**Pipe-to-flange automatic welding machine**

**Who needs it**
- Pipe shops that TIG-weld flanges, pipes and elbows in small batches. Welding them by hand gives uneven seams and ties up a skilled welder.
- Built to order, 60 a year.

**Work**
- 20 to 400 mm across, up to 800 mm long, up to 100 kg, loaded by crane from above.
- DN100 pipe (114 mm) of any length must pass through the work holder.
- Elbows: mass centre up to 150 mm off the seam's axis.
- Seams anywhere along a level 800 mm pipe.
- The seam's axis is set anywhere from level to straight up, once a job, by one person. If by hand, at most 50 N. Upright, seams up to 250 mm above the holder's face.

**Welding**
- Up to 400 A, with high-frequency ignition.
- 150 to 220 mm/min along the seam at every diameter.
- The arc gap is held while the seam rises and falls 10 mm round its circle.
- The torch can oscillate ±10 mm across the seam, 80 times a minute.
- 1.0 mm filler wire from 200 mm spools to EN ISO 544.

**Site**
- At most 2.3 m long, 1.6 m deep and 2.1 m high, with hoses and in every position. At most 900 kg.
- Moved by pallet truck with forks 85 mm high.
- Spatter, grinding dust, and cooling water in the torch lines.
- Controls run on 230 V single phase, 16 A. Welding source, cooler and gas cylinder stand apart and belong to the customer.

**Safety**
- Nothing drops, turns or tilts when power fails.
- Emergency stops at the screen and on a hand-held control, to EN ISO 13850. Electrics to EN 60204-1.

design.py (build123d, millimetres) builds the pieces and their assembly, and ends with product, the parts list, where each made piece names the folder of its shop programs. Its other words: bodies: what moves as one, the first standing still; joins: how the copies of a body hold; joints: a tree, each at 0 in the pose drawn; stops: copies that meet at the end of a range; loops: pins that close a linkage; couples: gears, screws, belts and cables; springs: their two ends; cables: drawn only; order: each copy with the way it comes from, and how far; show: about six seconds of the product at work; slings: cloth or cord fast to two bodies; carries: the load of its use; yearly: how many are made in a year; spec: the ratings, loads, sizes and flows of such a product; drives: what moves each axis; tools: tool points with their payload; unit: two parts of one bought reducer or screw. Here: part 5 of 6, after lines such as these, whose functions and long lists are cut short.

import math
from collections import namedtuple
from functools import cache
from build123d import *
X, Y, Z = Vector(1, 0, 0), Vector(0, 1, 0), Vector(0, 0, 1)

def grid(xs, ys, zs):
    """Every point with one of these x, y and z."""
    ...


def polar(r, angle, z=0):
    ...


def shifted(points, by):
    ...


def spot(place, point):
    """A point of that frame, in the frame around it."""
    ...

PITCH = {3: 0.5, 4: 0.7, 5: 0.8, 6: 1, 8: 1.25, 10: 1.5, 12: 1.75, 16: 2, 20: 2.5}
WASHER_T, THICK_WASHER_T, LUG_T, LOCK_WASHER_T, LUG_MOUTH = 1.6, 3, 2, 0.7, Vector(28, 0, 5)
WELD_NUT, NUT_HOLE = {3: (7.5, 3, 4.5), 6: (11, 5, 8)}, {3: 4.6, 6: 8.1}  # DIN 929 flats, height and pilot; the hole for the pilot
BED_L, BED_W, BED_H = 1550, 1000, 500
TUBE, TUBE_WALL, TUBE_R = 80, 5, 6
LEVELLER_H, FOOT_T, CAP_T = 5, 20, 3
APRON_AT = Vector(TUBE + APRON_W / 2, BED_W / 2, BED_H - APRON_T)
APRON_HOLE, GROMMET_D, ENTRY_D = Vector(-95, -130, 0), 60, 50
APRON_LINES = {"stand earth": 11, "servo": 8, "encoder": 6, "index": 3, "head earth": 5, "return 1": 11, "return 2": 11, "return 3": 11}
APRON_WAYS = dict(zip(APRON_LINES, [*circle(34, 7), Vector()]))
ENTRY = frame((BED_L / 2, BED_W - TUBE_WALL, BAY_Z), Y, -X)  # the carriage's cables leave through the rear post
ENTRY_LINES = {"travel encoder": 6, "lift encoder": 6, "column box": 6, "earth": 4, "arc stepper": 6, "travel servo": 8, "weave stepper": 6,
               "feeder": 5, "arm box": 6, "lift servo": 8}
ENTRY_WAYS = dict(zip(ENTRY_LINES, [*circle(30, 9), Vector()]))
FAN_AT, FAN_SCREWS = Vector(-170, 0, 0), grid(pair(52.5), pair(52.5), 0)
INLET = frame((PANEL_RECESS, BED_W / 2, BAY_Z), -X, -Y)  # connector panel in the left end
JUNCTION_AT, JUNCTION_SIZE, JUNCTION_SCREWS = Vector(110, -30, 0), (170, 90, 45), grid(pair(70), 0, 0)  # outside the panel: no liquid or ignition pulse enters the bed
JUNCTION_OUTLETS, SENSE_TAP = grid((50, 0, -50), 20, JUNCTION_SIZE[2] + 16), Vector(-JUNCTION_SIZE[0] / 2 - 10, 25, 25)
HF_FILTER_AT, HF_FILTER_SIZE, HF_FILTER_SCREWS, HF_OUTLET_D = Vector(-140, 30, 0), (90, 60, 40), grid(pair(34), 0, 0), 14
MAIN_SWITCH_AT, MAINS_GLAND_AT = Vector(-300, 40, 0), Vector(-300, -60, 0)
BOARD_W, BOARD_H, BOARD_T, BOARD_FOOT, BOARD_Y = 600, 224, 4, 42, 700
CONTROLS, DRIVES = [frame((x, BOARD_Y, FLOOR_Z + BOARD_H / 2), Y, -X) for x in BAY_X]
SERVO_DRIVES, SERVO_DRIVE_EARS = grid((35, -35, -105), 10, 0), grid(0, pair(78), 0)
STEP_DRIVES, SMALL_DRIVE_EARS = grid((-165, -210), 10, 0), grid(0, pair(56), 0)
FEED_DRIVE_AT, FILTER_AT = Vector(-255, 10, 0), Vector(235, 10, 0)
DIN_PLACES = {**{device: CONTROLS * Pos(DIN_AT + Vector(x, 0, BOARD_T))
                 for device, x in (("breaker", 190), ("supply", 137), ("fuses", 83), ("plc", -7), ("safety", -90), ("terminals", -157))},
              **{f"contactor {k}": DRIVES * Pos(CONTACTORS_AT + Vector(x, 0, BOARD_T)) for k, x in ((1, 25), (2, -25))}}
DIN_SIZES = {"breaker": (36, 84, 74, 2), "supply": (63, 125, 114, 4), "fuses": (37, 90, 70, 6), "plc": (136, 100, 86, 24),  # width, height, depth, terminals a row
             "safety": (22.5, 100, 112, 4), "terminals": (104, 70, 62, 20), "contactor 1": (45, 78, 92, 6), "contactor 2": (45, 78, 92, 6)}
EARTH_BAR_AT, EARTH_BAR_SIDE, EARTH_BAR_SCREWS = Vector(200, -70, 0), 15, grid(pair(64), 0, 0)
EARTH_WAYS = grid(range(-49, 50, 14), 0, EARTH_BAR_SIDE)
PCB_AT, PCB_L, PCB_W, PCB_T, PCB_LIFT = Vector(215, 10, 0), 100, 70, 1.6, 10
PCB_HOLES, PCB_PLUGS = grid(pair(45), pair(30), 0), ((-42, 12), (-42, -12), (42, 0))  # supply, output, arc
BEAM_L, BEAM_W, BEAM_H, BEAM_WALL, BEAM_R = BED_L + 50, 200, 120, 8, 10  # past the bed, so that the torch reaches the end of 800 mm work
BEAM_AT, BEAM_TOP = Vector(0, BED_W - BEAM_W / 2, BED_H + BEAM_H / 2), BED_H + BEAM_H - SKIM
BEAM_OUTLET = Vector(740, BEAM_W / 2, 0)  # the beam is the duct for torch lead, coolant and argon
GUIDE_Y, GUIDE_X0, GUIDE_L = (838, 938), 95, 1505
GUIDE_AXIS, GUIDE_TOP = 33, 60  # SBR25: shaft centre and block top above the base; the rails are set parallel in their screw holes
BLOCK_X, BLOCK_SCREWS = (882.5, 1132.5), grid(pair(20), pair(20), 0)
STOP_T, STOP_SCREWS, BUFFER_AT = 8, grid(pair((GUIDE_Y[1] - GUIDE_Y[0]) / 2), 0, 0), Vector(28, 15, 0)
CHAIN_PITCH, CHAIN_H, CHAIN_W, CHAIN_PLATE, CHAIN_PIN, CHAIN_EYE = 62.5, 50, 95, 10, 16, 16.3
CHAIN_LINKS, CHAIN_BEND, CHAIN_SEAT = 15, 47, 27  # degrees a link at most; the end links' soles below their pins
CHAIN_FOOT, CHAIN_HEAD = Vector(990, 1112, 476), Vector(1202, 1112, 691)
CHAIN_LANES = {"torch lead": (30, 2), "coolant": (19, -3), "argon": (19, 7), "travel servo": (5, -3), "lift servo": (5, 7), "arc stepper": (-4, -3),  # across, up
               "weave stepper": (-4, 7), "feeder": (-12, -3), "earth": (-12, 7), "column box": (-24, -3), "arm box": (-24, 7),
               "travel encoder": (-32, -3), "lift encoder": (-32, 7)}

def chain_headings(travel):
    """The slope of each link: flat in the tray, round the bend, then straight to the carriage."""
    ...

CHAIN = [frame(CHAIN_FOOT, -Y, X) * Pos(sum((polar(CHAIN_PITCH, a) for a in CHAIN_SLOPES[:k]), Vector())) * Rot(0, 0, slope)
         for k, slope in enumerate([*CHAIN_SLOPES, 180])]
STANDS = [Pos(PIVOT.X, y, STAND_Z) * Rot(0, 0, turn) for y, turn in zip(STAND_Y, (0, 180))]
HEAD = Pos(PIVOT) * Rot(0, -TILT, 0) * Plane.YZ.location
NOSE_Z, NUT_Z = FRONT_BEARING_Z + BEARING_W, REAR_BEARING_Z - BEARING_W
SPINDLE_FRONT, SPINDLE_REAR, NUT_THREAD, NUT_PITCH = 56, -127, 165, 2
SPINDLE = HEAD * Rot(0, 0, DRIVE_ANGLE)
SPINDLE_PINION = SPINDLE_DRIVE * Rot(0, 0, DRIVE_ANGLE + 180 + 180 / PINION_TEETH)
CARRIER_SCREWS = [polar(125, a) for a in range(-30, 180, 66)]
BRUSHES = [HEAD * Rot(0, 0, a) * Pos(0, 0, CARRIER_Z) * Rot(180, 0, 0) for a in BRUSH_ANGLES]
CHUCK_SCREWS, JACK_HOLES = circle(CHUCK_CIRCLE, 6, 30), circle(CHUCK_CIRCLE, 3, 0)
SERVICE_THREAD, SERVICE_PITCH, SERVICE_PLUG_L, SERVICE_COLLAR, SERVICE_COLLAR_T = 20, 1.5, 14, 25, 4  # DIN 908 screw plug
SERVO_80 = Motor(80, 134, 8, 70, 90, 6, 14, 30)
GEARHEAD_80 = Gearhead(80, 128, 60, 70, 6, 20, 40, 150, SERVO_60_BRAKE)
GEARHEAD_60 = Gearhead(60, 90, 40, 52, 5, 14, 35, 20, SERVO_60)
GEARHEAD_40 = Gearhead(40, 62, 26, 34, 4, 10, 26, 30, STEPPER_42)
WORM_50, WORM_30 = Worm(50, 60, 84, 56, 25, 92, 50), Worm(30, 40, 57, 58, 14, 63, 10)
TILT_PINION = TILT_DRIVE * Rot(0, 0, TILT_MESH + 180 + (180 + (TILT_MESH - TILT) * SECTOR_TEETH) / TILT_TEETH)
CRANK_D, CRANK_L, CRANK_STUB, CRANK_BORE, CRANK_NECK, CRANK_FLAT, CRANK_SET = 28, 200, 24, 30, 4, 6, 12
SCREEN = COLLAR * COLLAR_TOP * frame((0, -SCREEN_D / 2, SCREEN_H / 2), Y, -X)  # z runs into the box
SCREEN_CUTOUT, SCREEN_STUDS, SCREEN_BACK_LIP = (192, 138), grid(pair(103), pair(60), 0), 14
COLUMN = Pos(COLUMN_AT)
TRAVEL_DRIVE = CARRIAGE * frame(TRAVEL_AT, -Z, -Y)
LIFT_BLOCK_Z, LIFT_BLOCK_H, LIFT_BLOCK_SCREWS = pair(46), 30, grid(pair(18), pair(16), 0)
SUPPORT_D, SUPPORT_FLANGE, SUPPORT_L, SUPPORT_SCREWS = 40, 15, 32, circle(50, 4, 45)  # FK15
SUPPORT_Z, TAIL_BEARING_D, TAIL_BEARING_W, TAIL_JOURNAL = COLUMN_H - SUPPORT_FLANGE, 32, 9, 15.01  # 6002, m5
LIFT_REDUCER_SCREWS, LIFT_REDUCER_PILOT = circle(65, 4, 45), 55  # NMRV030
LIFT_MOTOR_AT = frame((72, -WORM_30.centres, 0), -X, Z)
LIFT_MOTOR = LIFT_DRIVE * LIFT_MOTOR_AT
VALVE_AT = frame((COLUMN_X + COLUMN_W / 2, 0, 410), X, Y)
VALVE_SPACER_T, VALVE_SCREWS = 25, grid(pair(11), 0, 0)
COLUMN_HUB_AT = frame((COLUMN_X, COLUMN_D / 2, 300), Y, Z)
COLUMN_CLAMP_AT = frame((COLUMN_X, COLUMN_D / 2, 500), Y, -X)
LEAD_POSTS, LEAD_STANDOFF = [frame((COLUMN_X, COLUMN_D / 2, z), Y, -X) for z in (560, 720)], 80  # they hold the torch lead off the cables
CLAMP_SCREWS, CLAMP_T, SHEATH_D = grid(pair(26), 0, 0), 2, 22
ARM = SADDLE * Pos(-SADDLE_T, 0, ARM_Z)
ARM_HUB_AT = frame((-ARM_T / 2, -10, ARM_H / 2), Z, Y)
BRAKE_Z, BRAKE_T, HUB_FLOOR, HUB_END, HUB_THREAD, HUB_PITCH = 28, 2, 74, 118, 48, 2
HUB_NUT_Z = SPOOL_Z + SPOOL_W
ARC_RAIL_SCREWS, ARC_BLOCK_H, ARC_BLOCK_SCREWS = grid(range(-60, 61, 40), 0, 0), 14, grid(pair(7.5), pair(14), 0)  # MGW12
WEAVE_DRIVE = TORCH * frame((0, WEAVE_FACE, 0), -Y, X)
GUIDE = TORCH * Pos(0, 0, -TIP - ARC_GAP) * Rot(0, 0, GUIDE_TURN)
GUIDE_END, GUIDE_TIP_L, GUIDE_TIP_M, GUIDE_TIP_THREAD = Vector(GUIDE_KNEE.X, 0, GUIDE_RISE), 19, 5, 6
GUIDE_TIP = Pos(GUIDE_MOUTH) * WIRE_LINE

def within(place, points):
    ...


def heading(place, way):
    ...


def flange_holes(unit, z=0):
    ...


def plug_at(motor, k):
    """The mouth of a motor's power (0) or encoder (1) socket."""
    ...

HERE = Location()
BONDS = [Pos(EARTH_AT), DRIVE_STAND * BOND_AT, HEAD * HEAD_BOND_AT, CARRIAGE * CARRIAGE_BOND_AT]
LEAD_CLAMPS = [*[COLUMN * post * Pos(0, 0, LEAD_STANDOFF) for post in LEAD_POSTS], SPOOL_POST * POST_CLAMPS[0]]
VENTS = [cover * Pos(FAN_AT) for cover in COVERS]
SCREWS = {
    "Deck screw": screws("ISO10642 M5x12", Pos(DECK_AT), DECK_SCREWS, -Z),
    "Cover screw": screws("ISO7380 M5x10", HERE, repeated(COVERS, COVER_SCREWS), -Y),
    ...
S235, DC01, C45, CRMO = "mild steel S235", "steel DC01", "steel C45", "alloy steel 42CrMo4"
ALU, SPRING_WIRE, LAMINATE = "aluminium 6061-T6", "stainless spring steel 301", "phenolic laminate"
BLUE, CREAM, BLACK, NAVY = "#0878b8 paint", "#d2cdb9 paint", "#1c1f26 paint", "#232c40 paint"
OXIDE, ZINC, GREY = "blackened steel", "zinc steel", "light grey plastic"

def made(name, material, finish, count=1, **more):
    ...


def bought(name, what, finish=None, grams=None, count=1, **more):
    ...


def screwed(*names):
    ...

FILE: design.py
def thread(points, way, d, length, male=False, pitch=None):
    return [{"male": male, "d": d, "pitch": pitch or PITCH[d], "from": Vector(p), "to": Vector(p) + way * length} for p in points]


def weld_nuts(name, m, count):
    return bought(name, f"weld nut DIN 929 M{m}", "steel", count=count, material=S235, threads=thread([(0, 0, 0)], Z, m, WELD_NUT[m][1]))


def gearhead_threads(unit):
    return thread(flange_holes(unit), -Z, unit.screw, 2 * unit.screw + 1) + thread(flange_holes(unit.motor, -unit.length), Z, unit.motor.screw, 2 * unit.motor.screw + 1)


SBR = "supported shaft guide SBR25 x 1505 with two SBR25UU ball bush blocks"
HGR = "profile rail guide HGR20 x 900 with two HGH20CA blocks"
MGW = "profile rail guide MGW12 x 135 with block"
TAPER = "tapered roller bearing 32934, 170 x 230 x 38"
SPHERICAL = "spherical plain bearing GE40 UK-2RS, 40 x 62 x 28, PTFE-lined and sealed"
K11 = "three-jaw chuck K11-380A, 140 bore: bevel pinions, self-locking scroll, jaws with rack teeth"
HMI = "7 inch touch panel 24 V 8 W"
REMOTE = "teach pendant 24 V with two-channel emergency stop"
TILT_BOX, LIFT_BOX = "worm reducer NRV050 50:1, self-locking, 100 N m at hand speed", "worm reducer NMRV030 10:1 with servo flange"
SPINDLE_BOX = "planetary reducer, frame 80, 150:1, 110 N m, output bearings for 4 kN"
TRAVEL_BOX, WEAVE_BOX = "planetary reducer PLE60 20:1, 40 N m", "planetary reducer PLE40 30:1, low backlash"
SPINDLE_SERVO = "AC servo 60 mm 230 V 400 W 1.27 N m with 24 V brake and 17-bit encoder"
TRAVEL_SERVO = "AC servo 60 mm 230 V 400 W 1.27 N m with 17-bit encoder"
LIFT_SERVO = "AC servo 80 mm 230 V 400 W 1.27 N m with 24 V brake and 17-bit encoder"
ARC_STEPPER, WEAVE_STEPPER = "stepper NEMA 23 24 V 2.8 A 1 N m with 24 V spring-applied brake, integral ball screw 12 x 4 and nut", "stepper NEMA 17 24 V 1.7 A 0.45 N m, through-bolted"
BALL_SCREW, FK15 = "ball screw SFU2005 with nut, ends machined", "screw support FK15: paired angular contact bearings 7002 and locknut"
FEED_UNIT = "cold wire feeder, 24 V 20 W DC gear motor with encoder, rolls for 1.0 mm wire"
TIG = "water-cooled TIG machine torch 400 A with gas lens and 3.2 electrode, and a second set of electrode, collet, gas lens and back cap for 4.0"
WIRE, PROXIMITY, BARREL = "spool of 1.0 mm filler wire, 5 kg", "inductive sensor 18 x 18 x 36, 24 V PNP, 8 mm range", "inductive sensor M5, 24 V PNP, 2.5 mm range"
DRAG_CHAIN = "nylon cable chain 35 x 75, R75, with end links and strain relief clamps"
HUB, LUG = "terminal block with six M12 sockets, potted, 24 V 2 A, one of eight poles for the trunk cable", "cable lug M6"
LARGE_WASHER = "large washer ISO 7093 M6"
EARTH_POINT = [bought("Earth lug", LUG, "copper", 10), bought("Toothed washer", "toothed lock washer DIN 6798 M6", ZINC)]
LEAD_CLAMP = dict(what="cable clamp, saddle with back plate, for a 22 mm lead", finish=ZINC, grams=25)
GROMMET = dict(finish="black rubber", grams=12, material="rubber EPDM")
BUFFERS = bought("Buffer", "hard rubber buffer 15 x 15 with M5 stud", "black rubber", 6, 2, threads=thread([(0, 0, 0)], -Z, 5, STOP_T, True))
BARREL_THREAD = thread([(0, 0, 0)], Z, 5, 20, True)

GLAND_NUT = dict(what="gland locknut M16 x 1.5", finish="black plastic", grams=2, threads=thread([(0, 0, 0)], Z, 16, 5, pitch=1.5))

PARTS = {
    "bed": [
        made("Leg", S235, BLUE, 4), made("Foot plate", S235, BLUE, 4), made("Leg cap", S235, BLUE, 4), made("Front rail", S235, BLUE, 2),
        made("Rear low rail", S235, BLUE), made("Rear top rail", S235, BLUE), made("Side rail", S235, BLUE, 3), made("Deck rail", S235, BLUE, 4),
        made("Post", S235, BLUE), made("Rear post", S235, BLUE), made("Deck ledge", S235, BLUE, 3),
        made("Front panel", DC01, BLUE, 2), made("End panel", DC01, BLUE), made("Connector panel", DC01, BLUE),
        made("Bed floor", S235, BLUE), made("Apron", S235, BLUE), made("Deck", DC01, "#1e8cd4 paint"), made("Vent cover", DC01, BLUE, 2),
        made("Beam", S235, BLUE), made("Beam cap", S235, BLUE), made("Duct cap", S235, BLUE), made("Stand pad", S235, BLUE, 2), made("End stop", S235, CREAM, 2),
        made("Rack", C45, "steel"), made("Chain tray", DC01, BLUE), made("Drive panel", S235, ZINC), made("Control panel", S235, ZINC),
        made("Arc voltage board", "FR4", "green plastic"),
        bought("Leveller", "levelling foot M20 x 50 with hexagon base and locking patch", ZINC, 300, 4, threads=thread([Z * LEVELLER_H], Z, 20, 50, True)),
        bought("Apron grommet", "membrane grommet 60 for eight cables, IP54", **GROMMET), bought("Cable entry", "membrane grommet 50 for ten cables, IP54", **GROMMET),
        *[bought(f"{name} grommet", f"grommet 50 for {t} mm plate", **GROMMET) for name, t in (("Post", TUBE_WALL), ("Duct", CAP_T), ("Beam", BEAM_WALL))],
        bought("Air filter", "vent grille 120 with G3 dust mat", "black plastic", 40, 2), bought("Air filter nut", "ISO4032 M4", count=4),
        bought("Fan", "fan 120 x 38, 24 V 5 W", "black plastic", 250, threads=thread(FAN_SCREWS, -Z, 4, 10)),
        bought("Welding socket", "insulated welding panel socket 70-95, 500 A, with clamp nut", "black plastic", 130),
        bought("Torch junction", "insulated TIG connection box 500 A: socket 70-95, power block for a water-cooled lead, coolant and argon couplings, sense terminal",
               "black plastic", 900, threads=thread(JUNCTION_SCREWS, Z, 5, 10)),
        bought("Ignition filter", "arc voltage sense filter, potted, for 15 kV ignition: blocking chokes, bypass capacitor, spark gap, 0.5 A fuse in each lead",
               "black plastic", 350, threads=thread(HF_FILTER_SCREWS, Z, 5, 10)),
        bought("Signal socket", "keyed 12-pole panel socket with clamp nut", "steel", 30, 3),
        bought("Main switch", "two-pole main switch 230 V 20 A with clamp nut", "red plastic", 150),
        bought("Mains gland", "GLAND M16"), bought("Mains gland nut", **GLAND_NUT), *EARTH_POINT,
        bought("Servo drive", "servo drive 230 V 400 W, 2.8 A, 8.4 A peak, with brake output", "dark grey plastic", 1100, 3),
        bought("Stepper drive", "stepper drive 24 V 4.2 A with brake output", "black plastic", 280, 2), bought("Feeder drive", "DC motor drive 24 V 5 A", "black plastic", 250),
        bought("Mains filter", "mains filter 230 V 16 A", "steel", 400), bought("DIN rail", "DIN rail 35 x 7.5 x 420", ZINC, 140),
        bought("Breaker", "two-pole circuit breaker 230 V C16, rail clip", GREY, 220), bought("Power supply", "power supply 230 V to 24 V 10 A, rail clip", "aluminium", 1000),
        bought("PLC", "PLC 24 V, six pulse outputs, analogue in and out, rail clip", "dark grey plastic", 600),
        bought("Safety relay", "two-channel safety relay 24 V, rail clip", "yellow plastic", 190),
        bought("Contactor", "four-pole contactor 18 A with mirror contact, 24 V coil, rail clip", GREY, 480, 2), bought("Contactor rail", "DIN rail 35 x 7.5 x 110", ZINC, 37),
        bought("Terminal block", "terminal block, twenty double-deck terminals 2.5 mm2 for 40 separate circuits, rail clip", GREY, 300),
        bought("Fuse block", "24 V distributor with six fuses (6.3, 2, 2, 1, 1 and 1 A) and 0 V terminals, rail clip", GREY, 120),
        bought("Earth bar", "earth terminal bar, eight screw terminals 1.5 to 35 mm2", "brass", 220),
        bought("Standoff", "hexagon spacer M3 x 10, male and female", "brass", 2, 4, threads=thread([(0, 0, 0)], -Z, 3, 5, True) + thread([Z * PCB_LIFT], -Z, 3, 7)),
        bought("Guide rail", SBR, "steel", 7960, 2, threads=thread(grid((0, GUIDE_L - 16), 0, GUIDE_AXIS), X, 8, 16)),
        BUFFERS, weld_nuts("Floor nut", 6, 5), weld_nuts("Tray nut", 6, 2), weld_nuts("Screen nut", 3, 4),
        bought("Chain end", DRAG_CHAIN, "black plastic", 75), bought("Chain foot cable clamp", DRAG_CHAIN, "black plastic", 15),
        made("Stand foot", S235, CREAM, 2), made("Stand tube", S235, CREAM), made("Drive stand tube", S235, CREAM), made("Stand cap", S235, CREAM),
        made("Reducer shelf", S235, CREAM), made("Gusset", S235, CREAM, 4), made("Stand sleeve", S235, CREAM, 2), made("Crank steady", "acetal (POM)", "black plastic"),
        bought("Trunnion bearing outer", SPHERICAL, "steel", 160, 2), bought("Steady washer", LARGE_WASHER, ZINC, 3, 2),
        made("Stand cover", DC01, BLUE), made("Spatter guard", "stainless steel 304", "stainless steel"), bought("Stand washer", "ISO7089 M12", OXIDE, count=8),
        bought("Tilt reducer", TILT_BOX, "#3c8cc8 paint", 2300), made("Tilt stop pin", "structural steel S355", CREAM), *EARTH_POINT,
        made("Arm flange", S235, CREAM), made("Screen arm", S235, CREAM), made("Screen collar", ALU, BLACK),
        made("Screen box", DC01, "#3f86bd paint"), made("Screen back", DC01, "#3f86bd paint"), made("Screen doubler", S235, ZINC),
        bought("Touch panel", HMI, "#a9abad plastic", 750, threads=thread(SCREEN_STUDS, Z, 3, 7, True)),
        bought("Touch glass", HMI, "#dfe3de plastic", 60), bought("Panel nut", "ISO4032 M3", count=4),
        bought("Stop button", "emergency stop button 22 mm, two break contacts, with clamp nut", "red plastic", 45),
        bought("Screen gland", "GLAND M16"), bought("Screen gland nut", **GLAND_NUT),
        bought("Pendant case", REMOTE, "#20242e plastic", 420), bought("Pendant keypad", REMOTE, "#d8d8d4 plastic", 30), bought("Pendant plug", REMOTE, "steel", 50),
        bought("Pendant collar", REMOTE, "yellow plastic", 10), bought("Pendant button", REMOTE, "red plastic", 10),
        bought("Top jaw", "reversible hardened top jaw for a 380 chuck", "steel", 1700, 3),  # taken off; their M16 screws, the chuck key and the magnetic angle gauge come with the machine but are left out
        *screwed("Deck screw", "Cover screw", "Fan screw", "Panel screw", "Earth screw", "Drive screw", "DIN rail screw", "Board screw", "Guide screw",
                 "Left stop screw", "Right stop screw", "Rack screw", "Tray screw", "Chain foot screw", "Stand bolt", "Stand cover screw",
                 "Air filter screw", "Inlet screw", "Contactor rail screw", "Earth bar screw", "Steady screw",
                 "Bonding screw", "Guard screw", "Tilt reducer screw", "Arm flange screw", "Collar set screw", "Collar screw", "Screen top screw", "Screen bottom screw")],
    "tilt crank": [bought("Tilt worm", TILT_BOX, "steel", 450), made("Crank shaft", C45, OXIDE), *screwed("Crank set screw"),
                   bought("Hand crank", "steel hand crank 100 with revolving handle, bore 14", OXIDE, 330, threads=thread([(7, 0, CRANK_SET)], X, 6, 8))],
    "tilt pinion": [bought("Tilt worm wheel", TILT_BOX, "bronze", 900), made("Tilt pinion", CRMO, "steel"), made("End washer", S235, OXIDE),
                    bought("Tilt key", "parallel key DIN 6885 8 x 7 x 56", "steel", 24), *screwed("Tilt pinion screw")],
    "headstock": [
        made("Face plate", S235, CREAM), made("Head side", S235, CREAM), made("Sector side", S235, CREAM), made("Head floor", S235, CREAM),
        made("Head back", S235, CREAM), made("Head lid", DC01, CREAM), made("Trunnion", C45, "steel"), made("Drive trunnion", C45, "steel"),
        made("Tilt sector", CRMO, OXIDE), made("Sector block", S235, OXIDE, 2), bought("Trunnion bearing inner", SPHERICAL, "steel", 150, 2),
        made("Front housing", C45, OXIDE), made("Rear housing", C45, OXIDE), bought("Dowel", "ISO2338 8x24", count=2), made("Reducer plate", S235, OXIDE),
        bought("Service plug", "hexagon socket screw plug with collar, DIN 908 M20 x 1.5", OXIDE, 42,
               threads=thread([(0, 0, 0)], -Z, SERVICE_THREAD, SERVICE_PLUG_L, True, SERVICE_PITCH)), *EARTH_POINT,
        bought("Bearing cup", TAPER, "steel", 1500, 2), bought("Lip seal", "shaft seal 200 x 230 x 15", "black rubber", 190, 2, material="rubber NBR"),
        made("Brush carrier", LAMINATE, "#7a4a26 plastic"), made("Brush holder", "brass C360", "brass", 3), made("Brush spring", SPRING_WIRE, "stainless steel", 3),
        bought("Brush", "copper-graphite brush 40 x 20, 160 A, with two 16 mm2 shunts", "#5a4038 plastic", 110, 3), bought("Return lug", LUG, "copper", 10, 3),
        bought("Carrier washer", LARGE_WASHER, ZINC, 3, len(CARRIER_SCREWS)), bought("Cable clamp", "cable clamp, saddle type, 14 x 8", ZINC, 20),
        made("Ring cover", "PA12", "black plastic"), bought("Index sensor", BARREL, "steel", 5, threads=BARREL_THREAD), bought("Index sensor nut", "ISO4035 M5", count=2),
        bought("Spindle servo", SPINDLE_SERVO, BLACK, 1500),
        bought("Spindle reducer", SPINDLE_BOX, "aluminium", 2100, threads=gearhead_threads(GEARHEAD_80)),
        *screwed("Front housing screw", "Rear housing screw", "Head back screw", "Lid screw", "Front trunnion screw", "Rear trunnion screw", "Sector screw",
                 "Spindle reducer screw", "Spindle servo screw", "Carrier screw", "Holder screw", "Lug screw", "Ring cover screw", "Cable clamp screw",
                 "Reducer plate screw", "Head bonding screw")],
    "spindle": [
        made("Spindle", C45, "steel", threads=thread([Z * SPINDLE_REAR], Z, NUT_THREAD, NUT_Z - SPINDLE_REAR, True, NUT_PITCH)),
        made("Locknut", C45, "steel", threads=thread([Z * SPINDLE_REAR], Z, NUT_THREAD, NUT_Z - SPINDLE_REAR, False, NUT_PITCH)),
        made("Spindle gear", CRMO, "steel"), made("Return ring", "copper", "copper"), made("Backplate", S235, OXIDE),
        bought("Spindle key", "parallel key DIN 6885 16 x 10 x 45", "steel", 52), bought("Bearing cone", TAPER, "steel", 3000, 2),
        bought("Chuck body", K11, "steel", 64000, threads=thread(CHUCK_SCREWS, Z, 16, 28)),
        *screwed("Nose screw", "Chuck screw", "Locknut set screw", "Ring screw", "Index screw")],
    "scroll": [bought("Chuck scroll", K11, "steel", 8900)],
    **{f"chuck key {k}": [bought("Chuck pinion", K11, OXIDE, 520)] for k in (1, 2, 3)},
    **{f"jaw {k}": [bought("Master jaw", K11, OXIDE, 1400)] for k in (1, 2, 3)},
    "spindle pinion": [bought("Spindle reducer output", SPINDLE_BOX, "steel", 800, threads=thread([Z * GEARHEAD_80.shaft_l], -Z, 6, 14)),
                       made("Spindle pinion", CRMO, "steel"), made("End washer", S235, OXIDE),
                       bought("Pinion key", "parallel key DIN 6885 6 x 6 x 28", "steel", 8), *screwed("Pinion screw")],
    "spindle rotor": [bought("Spindle rotor", SPINDLE_SERVO, "steel", 500), bought("Spindle reducer input", SPINDLE_BOX, "steel", 300)],
    **{f"chain {k + 1}": [bought("Chain link", DRAG_CHAIN, "black plastic", 80), bought("Chain pin", DRAG_CHAIN, "yellow plastic", 3, 2)] for k in range(CHAIN_LINKS)},
    "carriage": [
        bought("Chain end", DRAG_CHAIN, "black plastic", 75), bought("Chain pin", DRAG_CHAIN, "yellow plastic", 3, 2),
        bought("Chain head cable clamp", DRAG_CHAIN, "black plastic", 15), bought("Chain spacer", "spacer sleeve 6.4 x 18 x 15", ZINC, 26, 2),
        made("Carriage plate", S235, NAVY), made("Drive plate", S235, OXIDE), made("Chain bracket", S235, OXIDE), made("Column foot", S235, CREAM),
        made("Column tube", S235, CREAM), made("Column cap", S235, CREAM), made("Column cheek", S235, CREAM, 2), made("Rail strip", S235, CREAM, 2),
        made("Top plate", S235, CREAM), made("Reducer stool", ALU, NAVY), made("Valve spacer", ALU, "aluminium"),
        bought("Carriage block", SBR, "aluminium", 450, 4, threads=thread(shifted(BLOCK_SCREWS, Z * GUIDE_TOP), -Z, 6, 12)),
        bought("Travel sensor", PROXIMITY, "orange plastic", 25, 2), bought("Lift sensor", PROXIMITY, "orange plastic", 25, 2),
        bought("Travel reducer", TRAVEL_BOX, "aluminium", 750, threads=gearhead_threads(GEARHEAD_60)), bought("Travel servo", TRAVEL_SERVO, BLACK, 1100),
        bought("Lift rail", HGR, "steel", 2000, 2), bought("Tail bearing outer", "BEARING 6002"), bought("Screw support", FK15, OXIDE, 300),
        bought("Oil plug", LIFT_BOX, ZINC, 8),
        bought("Lift reducer", LIFT_BOX, NAVY, 950, threads=thread(within(LIFT_MOTOR_AT, flange_holes(SERVO_80)), -X, 6, 12)
               + thread(shifted(LIFT_REDUCER_SCREWS, Z * -WORM_30.width / 2), Z, 6, 11)),
        bought("Lift servo", LIFT_SERVO, "#33353d paint", 2100),
        bought("Lower bellows", "pleated way cover, lower", "#1d2030 fabric", 220, material="fabric"),
        bought("Upper bellows", "pleated way cover, upper", "#1d2030 fabric", 220, material="fabric"),
        bought("Gas valve", "argon solenoid valve 24 V 5 W with pressure switch", "#9a948e plastic", 260), bought("Column hub", HUB, "black plastic", 90),
        made("Lift stop", S235, CREAM, 2), BUFFERS, bought("Lead clamp", **LEAD_CLAMP, count=2), *EARTH_POINT,
        made("Tail housing", S235, OXIDE), bought("Tail washer", "thick washer DIN 7349 M6", ZINC, 5, 2), bought("Top washer", "ISO7089 M8", count=4),
        bought("Lead standoff", "hexagon spacer M5 x 80, male and female", ZINC, 50, 4, threads=thread([(0, 0, 0)], -Z, 5, 7, True) + thread([Z * LEAD_STANDOFF], -Z, 5, 11)),
        bought("Column cable clamp", "cable clamp, saddle type, 38 x 8", ZINC, 25),
        bought("Column grommet", "grommet 13 for 6 mm plate", "black rubber", 1, 3, material="rubber EPDM"),
        *screwed("Carriage screw", "Drive plate screw", "Travel reducer screw", "Travel servo screw", "Travel sensor screw", "Chain bracket screw",
                 "Chain head screw", "Column bolt", "Lift rail screw", "Support screw", "Top plate screw", "Tail housing screw", "Stool screw", "Lift reducer screw",
                 "Lift servo screw", "Lift sensor screw", "Valve screw", "Column hub screw", "Column clamp screw", "Upper clamp screw", "Carriage bonding screw")],
    "travel pinion": [bought("Travel reducer output", TRAVEL_BOX, "steel", 280), made("Travel pinion", CRMO, "steel"),
                      bought("Travel key", "parallel key DIN 6885 5 x 5 x 20", "steel", 4), *screwed("Travel set screw")],
    "travel rotor": [bought("Travel rotor", TRAVEL_SERVO, "steel", 400), bought("Travel reducer input", TRAVEL_BOX, "steel", 120)],
    "lift screw": [bought("Lift ball screw", BALL_SCREW, "steel", 2300, threads=thread([Z * (SUPPORT_Z + SUPPORT_L - 2)], Z, 15, 12, True, 1)),
                   bought("Tail circlip", "circlip DIN 471 15 x 1", OXIDE, 1, material="spring steel", flexible=True),
                   bought("Tail bearing inner", "BEARING 6002"), bought("Support rings", FK15, "steel", 60),
                   bought("Support nut", FK15, OXIDE, 15, threads=thread([(0, 0, 0)], Z, 15, 8, pitch=1)),
                   bought("Lift key", "parallel key DIN 6885 5 x 5 x 40", "steel", 8), bought("Lift worm wheel", LIFT_BOX, "bronze", 280)],
    "lift rotor": [bought("Lift rotor", LIFT_SERVO, "steel", 700), bought("Lift worm", LIFT_BOX, "steel", 150)],
    "saddle": [
        made("Saddle", ALU, NAVY), made("Arm", ALU, "aluminium"), made("Feeder insulator", LAMINATE, "#7a4a26 plastic"), made("Spool post", S235, CREAM),
        bought("Lead clamp", **LEAD_CLAMP), bought("Arm cable clamp", "cable clamp, saddle type, 18 x 6", ZINC, 20),
        made("Striker", S235, OXIDE, 2), made("Spool axle", C45, OXIDE), made("Brake spring", SPRING_WIRE, "stainless steel"),
        bought("Lift block", HGR, "steel", 300, 4, threads=thread(shifted(LIFT_BLOCK_SCREWS, Z * LIFT_BLOCK_H), -Z, 5, 6)),
        bought("Lift nut", BALL_SCREW, "steel", 350), bought("Arm hub", HUB, "black plastic", 90),
        bought("Clamp knob", "star knob 40 with M8 x 40 stud", "black plastic", 40, threads=thread([(0, 0, 0)], -Z, 8, 40, True)),
        bought("Feeder body", FEED_UNIT, "black plastic", 650), bought("Pressure arm", FEED_UNIT, "aluminium", 50), bought("Insulator washer", LARGE_WASHER, ZINC, 3, 2),
        bought("Brake disc", "fibre friction washer 16 x 34 x 2", "#6b3a22 plastic", 2), bought("Brake washer", "ISO7089 M16"),
        bought("Brake nut", "flange lock nut DIN 6926 M10", ZINC, 14, threads=thread([(0, 0, 0)], Z, 10, 13.5)),
        *screwed("Saddle screw", "Lift nut screw", "Arm screw", "Arm hub screw", "Post screw", "Axle screw", "Insulator screw", "Feeder screw",
                 "Striker screw", "Post clamp screw")],
    "spool": [made("Spool hub", "acetal (POM)", "black plastic", threads=thread([Z * HUB_END], -Z, HUB_THREAD, HUB_END - HUB_NUT_Z, True, HUB_PITCH)),
              made("Hub nut", "acetal (POM)", "black plastic", threads=thread([Z * HUB_END], -Z, HUB_THREAD, HUB_END - HUB_NUT_Z, False, HUB_PITCH)),
              bought("Wire spool", WIRE, "#d9d6cc plastic", 250), bought("Wire coil", WIRE, "stainless steel", 5000), *screwed("Spool driver")],
    "feed roll": [bought("Feed roll", FEED_UNIT, "steel", 70)],
    "pressure roll": [bought("Pressure roll", FEED_UNIT, "steel", 25)],
    "cross slide": [
        made("Cross bar", ALU, "aluminium"), made("Slide body", ALU, "aluminium"), made("Slide cover", "stainless steel 304", "stainless steel", 2),
        bought("Arc rail", MGW, "steel", 200), bought("Arc stepper", ARC_STEPPER, BLACK, 820),
        bought("Arc sensor", "inductive sensor M5, flush, 24 V PNP, 1.5 mm range", "steel", 5, 2, threads=BARREL_THREAD),
        bought("Arc sensor nut", "ISO4035 M5", count=2), *screwed("Cross bar screw", "Arc rail screw", "Arc motor screw", "Left cover screw", "Right cover screw")],
    "arc screw": [bought("Arc ball screw", ARC_STEPPER, "steel", 250)],
    "slider": [
        made("Slider", ALU, NAVY), made("Weave plate", ALU, "aluminium"), bought("Arc nut", ARC_STEPPER, "steel", 100), bought("Arc stop pin", "ISO2338 5x55"),
        bought("Arc block", MGW, "steel", 70, threads=thread(shifted(ARC_BLOCK_SCREWS, Z * ARC_BLOCK_H), -Z, 3, 3.6)),
        bought("Weave reducer", WEAVE_BOX, BLACK, 300, threads=gearhead_threads(GEARHEAD_40)), bought("Weave stepper", WEAVE_STEPPER, BLACK, 300),
        bought("Weave sensor", BARREL, "steel", 5, threads=BARREL_THREAD), bought("Weave sensor nut", "ISO4035 M5"),
        *screwed("Slider screw", "Arc nut screw", "Weave plate screw", "Weave reducer screw", "Weave motor screw")],
    "weave rotor": [bought("Weave rotor", WEAVE_STEPPER, "steel", 60), bought("Weave reducer input", WEAVE_BOX, "steel", 50)],
    "torch": [
        bought("Weave reducer output", WEAVE_BOX, "steel", 100), made("Torch holder", ALU, NAVY), made("Torch cap", ALU, NAVY),
        made("Torch sleeve", LAMINATE, "#7a4a26 plastic"), made("Shaft clamp", C45, OXIDE),
        bought("Torch body", TIG, "black plastic", 320, threads=thread([Z * -110], Z, 10, 12, pitch=1) + thread([Z * 40], Z, 7, 16, pitch=1)),
        bought("Gas lens", TIG, "brass", 35, threads=thread([Z * -110], Z, 10, 12, True, 1) + thread([Z * -110], -Z, 20, 18, True, 2)),
        bought("Gas cup", TIG, "#d9789f plastic", 30, material="alumina ceramic", threads=thread([Z * -110], -Z, 20, 18, pitch=2)),
        bought("Back cap", TIG, "black plastic", 10, threads=thread([Z * 40], Z, 7, 16, True, 1)), bought("Collet", TIG, "copper", 9), bought("Electrode", TIG, "steel", material="tungsten"),
        bought("Guide clip", "spring clip: grip ring 24 for plain shafts", OXIDE, 4, material="spring steel"), *screwed("Shaft clamp screw", "Torch clamp screw")],
    "wire guide": [made("Guide plate", ALU, "aluminium"), made("Wire guide", "brass C260", "brass"), *screwed("Guide clamp screw", "Guide set screw"),
                   bought("Guide tip", "wire guide tip M5 x 25 for 1.0 mm wire", "copper", 7, threads=thread([(0, 0, 0)], Z, GUIDE_TIP_M, GUIDE_TIP_THREAD, True))],
}
COPIES, BODIES = {}, {}
for link, rows in PARTS.items():
    for piece_name, number, _ in rows:
        so_far = COPIES.setdefault(piece_name, [])
        fresh = [f"{piece_name}-{len(so_far) + k + 1}" for k in range(number)]
        so_far += fresh
        BODIES.setdefault(link, []).extend(fresh)


def each(*names):
    """Copies by their own name, or all copies of a piece by the piece's."""
    return [copy for name in names for copy in COPIES.get(name, [name])]


def join(how, first, *others):
    return [[a, b, how] for a in each(first) for b in each(*others)]


def paired(how, firsts, *seconds):
    return [[a, b, how] for a, b in zip(each(firsts), each(*seconds))]


def joint(name, kind, on, moves, place, way=Z, **more):
    return {"name": name, "type": kind, "on": on, "moves": moves, "at": place.position, "axis": heading(place, way), **more}


def put(names, way=None, travel=60, place=HERE):
    return {"put": each(*names.split(", ")), **({"from": heading(place, way), "travel": travel} if way is not None else {})}


def led(names, *moves, place=HERE):
    return {"put": each(*names.split(", ")), "path": [heading(place, move) for move in moves]}


def drive_in(*names):
    return [put(n, -SCREWS[n].way, int(SCREWS[n].size.split("x")[1]) + 2, SCREWS[n].place) for n in names]


def group(name, *steps):
    return {"group": name, "steps": list(steps)}


def stand_steps(k, tube, cap, *welded_in):
    stand = STANDS[k - 1]
    return [put(f"Stand foot-{k}"), put(tube, Z), put(f"Gusset-{2 * k - 1}, Gusset-{2 * k}", Z), put(f"Stand sleeve-{k}", Y, 130, stand), put(cap, Z),
            *welded_in, put(f"Trunnion bearing outer-{k}, Trunnion bearing inner-{k}", Y, 40, stand)]


def servo_steps(axis, motor, place):
    return [put(f"{axis} {motor}, {axis} rotor", -Z, 40, place), *drive_in(f"{axis} {'motor' if motor == 'stepper' else motor} screw")]


def earthed(k, screw):
    return [*[put(f"{name}-{k}", Z, 20, BONDS[k - 1]) for name in ("Earth lug", "Toothed washer")], *drive_in(screw)]


def reducer(axis):
    return f"{axis} reducer, {axis} reducer input, {axis} reducer output"


def chain_bends(travel):
    slopes = chain_headings(travel)
    return [b - a for a, b in zip([0, *slopes], slopes)]


def chain_pose(travel):
    """The chain rolled back to this travel; its first and last links swing free."""
    return {f"chain {k + 1}": bend - drawn for k, (bend, drawn) in enumerate(zip(chain_bends(travel + 3), chain_bends(0))) if 0 < k < CHAIN_LINKS - 1}


def one_by_one(step):
    return [{**step, "put": [copy]} for copy in step["put"]]


ORDER = [
    # the bed is welded
    put("Bed floor"), put("Floor nut", -Z), put("Front rail-1", -Y), put("Rear low rail", Y), put("Side rail-1", -X), put("Side rail-3", X), put("Leg", Z, 200), put("Foot plate", -Z, 4),
    put("Post, Rear post", Z), put("Front panel, End panel, Connector panel", Z, 330), put("Front rail-2, Rear top rail", Z, 90), put("Side rail-2, Deck rail", Z, 90),
    put("Leg cap", Z), put("Apron, Deck ledge", Z), put("Beam", Z), put("Duct cap", -X), put("Beam cap", X), put("Stand pad", Z), put("Leveller", -Z),
    # electrics
    put("Welding socket, Torch junction, Ignition filter, Signal socket, Main switch, Mains gland", -X), put("Mains gland nut", X, 20), *drive_in("Inlet screw"),
    put("Apron grommet", Z, 20), put("Cable entry, Beam grommet", Y, 20), put("Post grommet", -Y, 20), put("Duct grommet", -X, 20),
    led("Earth lug-1", Z * 10, Y * 200), led("Toothed washer-1", Z * 10, Y * 200), led("Earth screw", Z * 18, Y * 200),
    group("drives", put("Drive panel"), put("Servo drive, Stepper drive, Feeder drive, Mains filter, Contactor rail", Y),
          *drive_in("Drive screw", "Contactor rail screw"), put("Contactor", Y)),
    group("controls", put("Control panel"), put("DIN rail, Earth bar", Y), *drive_in("DIN rail screw", "Earth bar screw"),
          put("Breaker, Power supply, Fuse block, PLC, Safety relay, Terminal block", Y), put("Standoff", Y), put("Arc voltage board", Y), *drive_in("Board screw")),
    led("@drives", Z * 13, Y * 320), led("@controls", Z * 13, Y * 320), led("Panel screw", Z * 16, Y * 320),
    # headstock: cups and seal are pressed into the bare housings with a ring; the front cone stands on a tube while the spindle is pressed through it
    group("spindle", put("Front housing"), put("Bearing cup-1", Z, 60, HEAD), put("Bearing cone-1", Z, 60, HEAD), put("Lip seal-1", Z, 20, HEAD),
          put("Spindle", Z, 190, HEAD), put("Spindle key", X, 20, SPINDLE),
          put("Backplate", Z, 30, HEAD), *drive_in("Nose screw"), put("Chuck body, Chuck scroll, Chuck pinion, Master jaw", Z, 30, HEAD), *drive_in("Chuck screw")),
    group("head back", put("Head back"), put("Rear housing", -Z, 20, HEAD), *drive_in("Rear housing screw"), put("Bearing cup-2", -Z, 60, HEAD)),
    group("spindle drive", put("Reducer plate"), put(reducer("Spindle"), -Z, 60, HEAD),
          *drive_in("Spindle reducer screw"), led("Pinion key", X * 5, Z * 40, place=SPINDLE_PINION), put("Spindle pinion", Z, 50, HEAD), put("End washer-2", Z, 20, HEAD),
          *drive_in("Pinion screw"), *servo_steps("Spindle", "servo", HEAD)),
    group("ring cover", put("Ring cover"), put("Index sensor nut-2", Z, 30, HEAD), put("Index sensor", -Z, 30, HEAD), put("Index sensor nut-1", -Z, 30, HEAD)),
    group("front stand", *stand_steps(1, "Stand tube", "Stand cap")),
    group("rear stand", *stand_steps(2, "Drive stand tube", "Reducer shelf", put("Tilt stop pin", -Y, 140))),
    group("headstock", put("Face plate"), put("Head side", -X, 30, HEAD), put("Sector side", X, 30, HEAD), put("Head floor", -Y, 30, HEAD),
          put("@spindle", Z, 200, HEAD), *drive_in("Front housing screw"), put("Spindle gear", -Z, 130, HEAD),
          put("Dowel", -Z, 20, HEAD), put("@head back", -Z, 130, HEAD), *drive_in("Head back screw"), put("Bearing cone-2", -Z, 80, HEAD),
          put("Lip seal-2", -Z, 40, HEAD), put("Locknut", -Z, 40, HEAD), *drive_in("Locknut set screw"), put("Return ring", -Z, 30, HEAD),
          put("Service plug", -Z, 20, HEAD), *drive_in("Ring screw", "Index screw"), put("@spindle drive", -Z, 170, HEAD), *drive_in("Reducer plate screw"),
          put("Cable clamp", -Z, 60, HEAD), *drive_in("Cable clamp screw"), *earthed(3, "Head bonding screw"),
          put("Brush carrier", -Z, 250, HEAD), put("Carrier washer", -Z, 60, HEAD), *drive_in("Carrier screw"), put("Brush", -Z, 40, HEAD),
          *[led(f"Brush spring-{k + 1}", X * 10, Z * 40, place=brush) for k, brush in enumerate(BRUSHES)],
          put("Brush holder", -Z, 40, HEAD), *drive_in("Holder screw"), put("Return lug", -Z, 30, HEAD), *drive_in("Lug screw"),
          put("@ring cover", -Z, 250, HEAD), *drive_in("Ring cover screw"),
          put("Head lid", Y, 40, HEAD), *drive_in("Lid screw"), put("Trunnion", -Y), put("Drive trunnion", Y),
          *drive_in("Front trunnion screw", "Rear trunnion screw"), put("Sector block", Y), put("Tilt sector", Y, 90), *drive_in("Sector screw"),
          # each bearing's inner ring is driven onto its trunnion by a tube, through the sleeve
          put("@front stand", -Y, 90), put("@rear stand", Y, 90)),
    put("@headstock", Z, 150), *one_by_one(put("Stand washer", Z, 20)), *one_by_one(*drive_in("Stand bolt")),
    group("tilt shaft", put("Tilt pinion"), put("Tilt key", X, 20, TILT_PINION)),
    group("tilt drive", put("Tilt reducer, Tilt worm wheel, Tilt worm"), put("@tilt shaft", -Y, 100), put("End washer-1", Y), *drive_in("Tilt pinion screw"),
          put("Crank shaft", -X), put("Crank steady", -X, 170), put("Hand crank", -X), *drive_in("Crank set screw")),
    put("@tilt drive", Y, 160), put("Steady washer", Z, 20), *drive_in("Tilt reducer screw", "Steady screw"), put("Spatter guard", Y, 60), put("Stand cover", -Y),
    *drive_in("Guard screw", "Stand cover screw"), *earthed(2, "Bonding screw"),
    # carriage
    put("Guide rail", Z), *drive_in("Guide screw"), put("Carriage block", X, 770),
    put("Rack", Z), *drive_in("Rack screw"), put("End stop-1", -X), put("End stop-2", X), *drive_in("Left stop screw", "Right stop screw"),
    put("Buffer-1", X, 20), put("Buffer-2", -X, 20),
    group("travel drive", put("Drive plate"), put(reducer("Travel"), Z), *drive_in("Travel reducer screw"), led("Travel key", X * 5, Z * 30, place=TRAVEL_DRIVE),
          put("Travel pinion", -Z), *drive_in("Travel set screw"), *servo_steps("Travel", "servo", TRAVEL_DRIVE)),
    group("carriage", put("Carriage plate"), put("@travel drive", Y, 100), put("Chain spacer, Travel sensor", -Z), put("Chain bracket", -Z),
          *drive_in("Drive plate screw", "Chain bracket screw", "Travel sensor screw")),
    put("@carriage", Z), *drive_in("Carriage screw"), *earthed(4, "Carriage bonding screw"),
    # column
    group("lift screw", put("Lift ball screw, Lift nut"), put("Saddle", Z, 900), *drive_in("Lift nut screw"), put("Striker", X), *drive_in("Striker screw"),
          put("Screw support, Support rings", Z, 130), put("Support nut", Z, 100), put("Top plate", Z, 120), *one_by_one(led("Support screw", Z * -30, X * -120)), put("Lift key", X, 20),
          put("Tail bearing outer, Tail bearing inner", -Z, 20), put("Tail circlip", -Z, 10), put("Tail housing", -Z, 25)),
    group("lift drive", put("Lift reducer, Oil plug, Lift worm wheel, Lift worm"), put("Reducer stool", -Z), *drive_in("Lift reducer screw"), *servo_steps("Lift", "servo", LIFT_MOTOR)),
    group("column", put("Column tube"), put("Rail strip, Lift stop", -X), put("Column foot", -Z), put("Column cap", Z), put("Column cheek-1", -Y), put("Column cheek-2", Y),
          put("Column grommet-1, Column grommet-2", -X, 90), put("Column grommet-3", Y), put("Lift rail", -X, 90), *drive_in("Lift rail screw"), put("Lift block", Z, 800),
          put("Buffer-3", Z, 20), put("Buffer-4", -Z, 20)),
    put("@column", Z), *drive_in("Column bolt"), led("@lift screw", Z * 15, X * -180), *drive_in("Saddle screw"),
    # the saddle is run to each end to centre that end of the screw before it is tightened
    put("Top washer, Tail washer", Z, 20), *drive_in("Top plate screw", "Tail housing screw"),
    led("Lift sensor", Y * 6, X * -90), *drive_in("Lift sensor screw"), put("@lift drive", Z, 110), *drive_in("Stool screw"),
    put("Lower bellows, Upper bellows", -X), put("Valve spacer", X), put("Gas valve", X), put("Column hub, Column cable clamp, Lead standoff", Y),
    put("Lead clamp-1, Lead clamp-2", Y), *drive_in("Valve screw", "Column hub screw", "Column clamp screw", "Upper clamp screw"),
    # arm, wire and torch
    put("Arm", -X), *drive_in("Arm screw"), put("Arm hub, Feeder insulator", Z), put("Insulator washer", Z), put("Spool post", -X),
    *drive_in("Arm hub screw", "Insulator screw", "Post screw"), put("Lead clamp-3, Arm cable clamp", X, 12), *drive_in("Post clamp screw"),
    put("Feeder body, Pressure arm, Feed roll, Pressure roll", Z), put("Spool axle", -X), *drive_in("Feeder screw", "Axle screw"),
    *[put(name, -X, 100) for name in ("Brake disc", "Spool hub", "Brake washer", "Brake spring", "Brake nut")],
    *drive_in("Spool driver"), put("Wire spool, Wire coil", -X, 100), put("Hub nut", -X, 100),
    group("slider", put("Slider"), put("Arc stop pin", -Z), put("Arc nut", -Z), *drive_in("Arc nut screw")),
    group("weave", put("Weave plate"), put(reducer("Weave"), Y), *drive_in("Weave reducer screw"), put("Weave sensor", Y, 12),
          led("Weave sensor nut", Y * 20, X * -30), *servo_steps("Weave", "stepper", WEAVE_DRIVE)),
    group("torch", put("Torch body, Gas lens, Collet, Gas cup, Back cap, Electrode"), put("Guide plate", Z, 160), *drive_in("Guide clamp screw"),
          put("Guide clip", Z, 150), put("Torch sleeve", Z, 100)),
    group("wire guide", put("Wire guide"), put("Guide tip", -Z, 10, GUIDE * GUIDE_TIP)),
    group("torch head", put("Slide body"), put("Cross bar", Y), *drive_in("Cross bar screw"), put("Arc rail, Arc block", -Y, 70),
          put("Arc rail screw-1, Arc rail screw-2", -Y, 14), {**put("Arc rail screw-3, Arc rail screw-4", -Y, 14), "aside": {"Arc block-1": Z * -60}},
          put("@slider", -Y), *drive_in("Slider screw"), put("Arc sensor", Y, 30), put("Arc sensor nut", Y, 30), put("Arc stepper, Arc ball screw", Z, 150),
          *drive_in("Arc motor screw"), put("Slide cover-1", -X), put("Slide cover-2", X), *drive_in("Left cover screw", "Right cover screw"),
          put("@weave", -X), *drive_in("Weave plate screw"), put("Torch holder", -Y), put("Shaft clamp", Z, 20), *drive_in("Shaft clamp screw"),
          put("@torch", -Y), put("Torch cap", -Y), *drive_in("Torch clamp screw"), put("@wire guide", -Z, 40), *drive_in("Guide set screw")),
    put("@torch head", -Y, 180), put("Clamp knob", -X, 45),
    # screen, chain and covers
    group("screen arm", put("Arm flange"), put("Screen arm", -Y)), put("@screen arm", -Y), *drive_in("Arm flange screw"),
    group("screen back", put("Screen back"), put("Screen nut-1, Screen nut-3", Y, 10, SCREEN), put("Screen nut-2, Screen nut-4", -Y, 10, SCREEN)),
    group("screen", put("Screen box"), put("Screen doubler", Z, 80, SCREEN), put("Screen collar", -Z), *drive_in("Collar screw"), put("Touch panel, Touch glass", -Z, 40, SCREEN),
          put("Panel nut", Z, 80, SCREEN), put("Stop button, Screen gland", X, 45, SCREEN), put("Screen gland nut", -X, 12, SCREEN),
          put("@screen back", Z, 30, SCREEN), *drive_in("Screen top screw", "Screen bottom screw")),
    put("@screen", Z, 30), *drive_in("Collar set screw"),
    group("fan cover", put("Vent cover-2"), put("Fan", -Y), put("Air filter-2", Y), *drive_in("Fan screw")),
    group("vent cover", put("Vent cover-1"), put("Air filter-1", Y), *drive_in("Air filter screw"), put("Air filter nut", -Y, 12)),
    group("tray", put("Chain tray"), put("Tray nut", -Z)),
    put("@fan cover", Y), put("@vent cover", Y), *drive_in("Cover screw"), put("@tray", Y), *drive_in("Tray screw"),
    group("chain", put("Chain end-1, Chain foot cable clamp"), *[step for k, pin in enumerate(CHAIN) for step in (
        put(f"Chain link-{k + 1}" if k < CHAIN_LINKS else "Chain end-2, Chain head cable clamp", X, 55, pin),
        put(f"Chain pin-{2 * k + 1}", Z, 12, pin), put(f"Chain pin-{2 * k + 2}", -Z, 12, pin))]),
    led("@chain", Z * 25, Y * 160), *drive_in("Chain foot screw", "Chain head screw"),
    led("Deck", Z * 5, Y * -800), *drive_in("Deck screw"),
    put("Pendant case, Pendant keypad, Pendant plug, Pendant collar, Pendant button", Z), put("Top jaw", Z, 30),
]


def cable(d, finish, *runs):
    """Runs are (body, point, point, ...); the cable passes each point heading from the one before to the one after."""
    stations = [(run[0], Vector(p)) for run in runs for p in run[1:]]
    steps = [(b[1] - a[1]).normalized() for a, b in zip(stations, stations[1:])]
    ways = [(a + b).normalized() for a, b in zip([steps[0], *steps], [*steps, steps[-1]])]
    return {"d": d, "finish": finish, "through": [[link, p, way] for (link, p), way in zip(stations, ways)]}


def into(place, point, way=Z, lead=30):
    """The last straight of a cable, into a socket that faces this way."""
    return within(place, [Vector(point) + way * lead, Vector(point)])


def out_of(*socket, **more):
    return into(*socket, **more)[::-1]


def servo_port(k, row):
    return DRIVES, SERVO_DRIVES[k] + Vector(-4, row, BOARD_T + 155)


def small_port(where, row):
    return DRIVES, where + Vector(-4, row, BOARD_T + 86)


def filter_port(side):
    return DRIVES, FILTER_AT + Vector(0, 34 * side, BOARD_T + 55)


def rail_port(device, row, pole):
    """One terminal of a device's upper (1) or lower (-1) row."""
    w, h, depth, poles = DIN_SIZES[device]
    return DIN_PLACES[device], Vector(w * ((pole + 0.5) / poles - 0.5), row * (h / 2 - 8), depth - 16)


def from_earth_bar(way):
    return out_of(CONTROLS, EARTH_BAR_AT + EARTH_WAYS[way] + Z * (BOARD_T - 1), lead=60)


def inlet_port(where, depth):
    return INLET, where - Z * depth, -Z


def motor_port(place, motor, k=0):
    return place, plug_at(motor, k), Y


def patch(d, finish, start, end, y=905):
    """A lead between two terminals on the panels, looped out in front of them."""
    a, b = spot(*start), spot(*end)
    along = (25 / (b - a).length, 0.2, 0.8, 1 - 25 / (b - a).length) if (b - a).length > 250 else (0.5,)
    return cable(d, finish, ("bed", a, (a.X, y - 25, a.Z), *[(p.X, y, p.Z) for f in along for p in [a + (b - a) * f]], (b.X, y - 25, b.Z), b))


def through_chain(line):
    lane, up = CHAIN_LANES[line]
    y = CHAIN_FOOT.Y + lane
    return [("bed", *grid([CHAIN_FOOT.X - x for x in (120, 85, CHAIN_PITCH)], y, CHAIN_FOOT.Z + up)),
            *[(f"chain {k + 1}", spot(CHAIN[k], (CHAIN_PITCH / 2, up, -lane))) for k in range(CHAIN_LINKS)],
            ("carriage", *grid([CHAIN_HEAD.X - x for x in (CHAIN_PITCH, 95)], y, CHAIN_HEAD.Z - up))]


def to_carriage(line, finish, start, *runs):
    """From inside the bed, through the rear post and along its own lane of the chain."""
    way, (lane, up) = ENTRY_WAYS[line], CHAIN_LANES[line]
    side = math.copysign(1, BED_L / 2 - Vector(start[-1]).X)
    post = within(ENTRY * Pos(way), [(125 * side, 0, -115), (60 * side, 0, -150), *grid(0, 0, (-105, -80, 0, 15, 40))])
    rise = (780 - up, CHAIN_FOOT.Y + lane - 5, 375), (800 - up, CHAIN_FOOT.Y + lane, 445 + up)
    return cable(ENTRY_LINES[line], finish, ("bed", *start, *post, *rise), *through_chain(line), *runs)

def torch_line(k, line, d, finish, *runs):
    """From the connection box round the bed's left end, through the beam and behind the chain's divider."""
    way = polar(10, 120 * k)
    loop = shifted([Vector(-190, 390, 222), Vector(-310, 420, 232), Vector(-325, 530, 243), Vector(-215, 750, 232), Vector(-160, 860, 410)], Z * 13 * k)
    beam = [*grid((-80, -25, 25, BEAM_OUTLET.X - 120), way.X, way.Y), *shifted(grid(-way.X, (-35, 0, 35), way.Y), BEAM_OUTLET)]
    return cable(d, finish, ("bed", *out_of(INLET * Pos(JUNCTION_AT), JUNCTION_OUTLETS[k]), *loop, *shifted(beam, BEAM_AT),
                             (780, CHAIN_FOOT.Y + CHAIN_LANES[line][0] - 10, 520 + way.Y)), *through_chain(line), *runs)


def through_apron(line, finish, start, slack, end):
    hole = [APRON_AT + APRON_HOLE + APRON_WAYS[line] + Z * z for z in (-60, -10, 15, 35)]
    return cable(APRON_LINES[line], finish, ("bed", *start, *hole, *slack), end)


def tilt_loop(y, to):
    """The slack that the headstock takes up as it tilts."""
    return [(x, y + (to - y) * k / 4, z) for k, (x, z) in enumerate(((85, 562), (10, 530), (-55, 520), (-60, 575), (0, 590)))]


def lug_port(k):
    return BONDS[k], LUG_MOUTH, X


def clamped(place, across, height):
    return within(place, grid(across, (-35, -12, 12, 35), height))


def up_column(line):
    dx, lane = COLUMN_LANES[line], CHAIN_LANES[line][0]
    return (1020 + dx, 1105 + lane, 790), (985 + dx, 1075, 1000), (978 + dx, 1000, 1130), *clamped(COLUMN * COLUMN_CLAMP_AT, -dx, 4)


def lift_loop(line, *end):
    """Up the column, then hanging free to the arm."""
    dx = COLUMN_LANES[line]
    return (("carriage", *up_column(line), (980 + dx, 992, 1440), (950 + dx, 1015, 1515 + dx), (905 - dx, 1040, 1440)),
            ("saddle", (860 - dx, 1040, 1150), *end))


POWER, SIGNAL, SHEATH, LIGHT = "black rubber", "#2f3438 rubber", "#46536a rubber", "#9b9a94 rubber"
RED_HOSE, BLUE_HOSE, GAS_HOSE, EARTH_WIRE = "#c8384e rubber", "#4a62b0 rubber", "#d8c820 rubber", "#7fb030 rubber"
COLUMN_HUB, ARM_HUB, VALVE = COLUMN * COLUMN_HUB_AT, ARM * ARM_HUB_AT, COLUMN * VALVE_AT * Pos(0, 0, VALVE_SPACER_T)
PCB_PORTS = [(CONTROLS, PCB_AT + Vector(x, y, BOARD_T + PCB_LIFT + 14)) for x, y in PCB_PLUGS]
SMALL_DRIVES = [*STEP_DRIVES, FEED_DRIVE_AT]
COLUMN_LANES = {"lift servo": 14.5, "lift encoder": 7.5, "arm box": 1.5, "feeder": -4, "weave stepper": -9.5, "arc stepper": -15.5}
SHEATH_WAYS = [clamped(clamp, 0, CLAMP_T + SHEATH_D / 2) for clamp in LEAD_CLAMPS]
SHEATH_MOUTH = Pos(SHEATH_WAYS[0][0])

# Supply rails
#   230 V, 16 A: gland, main switch, breaker, filter, contactors 1 and 2 in series, then the three servo drives (2.8 A each, 8.4 A peak).
#   Earth: one wire a terminal on the earth bar: mains, bed, rear stand, headstock, carriage, filter and drive panel, power supply, 0 V.
#   24 V, 10 A from the power supply, through six fuses: 6.3 A by both contactors to the stepper drives (2.8 A and 1.7 A, and 0.3 A for the arc slide's brake) and the feeder drive (1 A);
#     2 A both servo brakes; 2 A PLC and gas valve; 1 A safety relay and contactor coils; 1 A sensors, screen and pendant; 1 A arc voltage board and fan.
#   Welding current, 400 A from the outside source: connection box, water-cooled lead, torch; chuck, spindle, return ring, three brushes and their shunts,
#     three 35 mm2 leads, socket.
# Loads and signals
#   Spindle servo and brake, encoder: servo drive 1, two cables through the apron.  Index sensor: through the apron to the terminal block.
#   Travel servo, encoder: servo drive 2.  Lift servo and brake, encoder: servo drive 3.  Two cables each, through the chain.
#   Arc stepper and brake, weave stepper, feeder: each by a screened cable of its own from its drive, through the chain.
#   Two arc sensors, weave sensor, feeder encoder: a socket each on the arm's box.  Travel and lift sensors, gas valve with its pressure switch: a socket each on the column's box.
#     Each box has an eight-core cable to the terminal block, and two multicore cables join the block to the PLC's inputs and outputs.
#   Screen, pendant and welding source (start, current, arc-on, coolant flow): a signal socket each, wired to the terminal block.
#   Stop buttons at screen and pendant: two channels, by the terminal block to the safety relay. It drops both contactors, watches their mirror contacts,
#     and breaks the source's start line, which is looped through it; the brakes close, gas flows on, and a key on the pendant resets it.
#   Arc voltage: sense terminal and return socket, fused ignition filter, isolating board, 0 to 10 V to the PLC.
CABLES = [
    # mains
    cable(9, POWER, ("bed", (1640, 720, 5), (1900, 820, 5), (2025, 980, 5), (1965, 1165, 5), (1600, 1240, 5), (200, 1150, 5), (-130, 950, 5), (-90, 810, 60),
                     *into(INLET, MAINS_GLAND_AT + Z * 28), spot(INLET, MAINS_GLAND_AT - Z * 8))),
    cable(7, POWER, ("bed", *out_of(*inlet_port(MAINS_GLAND_AT, 8), lead=40), (125, 800, 290), *into(*inlet_port(MAIN_SWITCH_AT, 45), lead=15))),
    cable(7, POWER, ("bed", *out_of(*inlet_port(MAIN_SWITCH_AT + Y * 7, 45)), (220, 840, 345), *into(*rail_port("breaker", 1, 1), lead=50))),
    patch(7, POWER, rail_port("breaker", -1, 1), filter_port(-1), 885), patch(5, POWER, rail_port("breaker", -1, 0), rail_port("supply", -1, 2), 850),
    patch(7, POWER, filter_port(1), rail_port("contactor 1", 1, 5), 850), patch(7, POWER, rail_port("contactor 1", -1, 5), rail_port("contactor 2", -1, 5), 840),
    patch(7, POWER, rail_port("contactor 2", 1, 5), servo_port(0, -59)), *[patch(6, POWER, servo_port(k, -50), servo_port(k + 1, -59)) for k in (0, 1)],
    # earth
    cable(3, EARTH_WIRE, ("bed", *from_earth_bar(7), (120, 815, 225), *into(*inlet_port(MAINS_GLAND_AT - X * 3, 8)))),
    cable(8, EARTH_WIRE, ("bed", *from_earth_bar(6), (215, 830, 190), *into(*lug_port(0), lead=20))),
    through_apron("stand earth", POWER, [*from_earth_bar(5), (165, 860, 290), (95, 840, 380), (70, 700, 385), (90, 470, 360)],
                  [(175, 400, 540), (240, 475, 508), (290, 545, 508), (350, 575, 508), (420, 640, 516), (434, 715, 552), (380, 735, 614), (312, 729, 650)],
                  ("bed", *into(BONDS[1], LUG_MOUTH, X + Z / 2, 15))),
    through_apron("head earth", EARTH_WIRE, [*from_earth_bar(4), (180, 850, 300), (115, 835, 368), (88, 700, 372), (80, 470, 345)], tilt_loop(400, 400),
                  ("headstock", *into(*lug_port(2), lead=20))),
    cable(3, EARTH_WIRE, ("bed", *from_earth_bar(3), (270, 850, 228), *into(*rail_port("supply", -1, 3)))),
    cable(3, EARTH_WIRE, ("bed", *from_earth_bar(2), (275, 860, 290), (360, 855, 325), *into(*rail_port("fuses", 1, 3), lead=70))),
    cable(3, EARTH_WIRE, ("bed", *from_earth_bar(1), (320, 870, 200), (600, 885, 200), (850, 860, 215), *into(DRIVES, filter_port(-1)[1] + X * 11))),
    to_carriage("earth", EARTH_WIRE, [*from_earth_bar(0), (330, 860, 210), (560, 890, 280)], ("carriage", (1078, 1088, 695), *into(*lug_port(3), lead=20))),
    # 24 V
    patch(5, RED_HOSE, rail_port("supply", 1, 0), rail_port("fuses", 1, 5), 850),
    patch(5, RED_HOSE, rail_port("fuses", -1, 0), rail_port("contactor 1", -1, 2), 900), patch(5, RED_HOSE, rail_port("contactor 1", 1, 2), rail_port("contactor 2", 1, 2), 830),
    patch(5, RED_HOSE, rail_port("contactor 2", -1, 2), small_port(SMALL_DRIVES[0], -40), 915),
    *[patch(5, RED_HOSE, small_port(a, -30), small_port(b, -40), 835) for a, b in zip(SMALL_DRIVES, SMALL_DRIVES[1:])],
    patch(4, RED_HOSE, rail_port("fuses", -1, 1), servo_port(0, -40), 910), patch(4, RED_HOSE, servo_port(0, -33), servo_port(2, -40), 915),
    *[patch(4, RED_HOSE, rail_port("fuses", -1, fuse), port, 860)
      for fuse, port in enumerate((rail_port("plc", -1, 20), rail_port("safety", -1, 3), rail_port("terminals", -1, 19), PCB_PORTS[0]), 2)],
    cable(5, POWER, ("bed", *out_of(*rail_port("fuses", 1, 0), lead=80), (480, 890, 360), (900, 900, 380), (1170, 930, 370), spot(VENTS[1], (60, 40, -30)))),
    # signals and the stop circuit
    patch(4, SIGNAL, PCB_PORTS[1], rail_port("plc", -1, 23), 875),
    *[patch(8, LIGHT, rail_port("plc", row, 2), rail_port("terminals", row, 15), 865) for row in (-1, 1)],
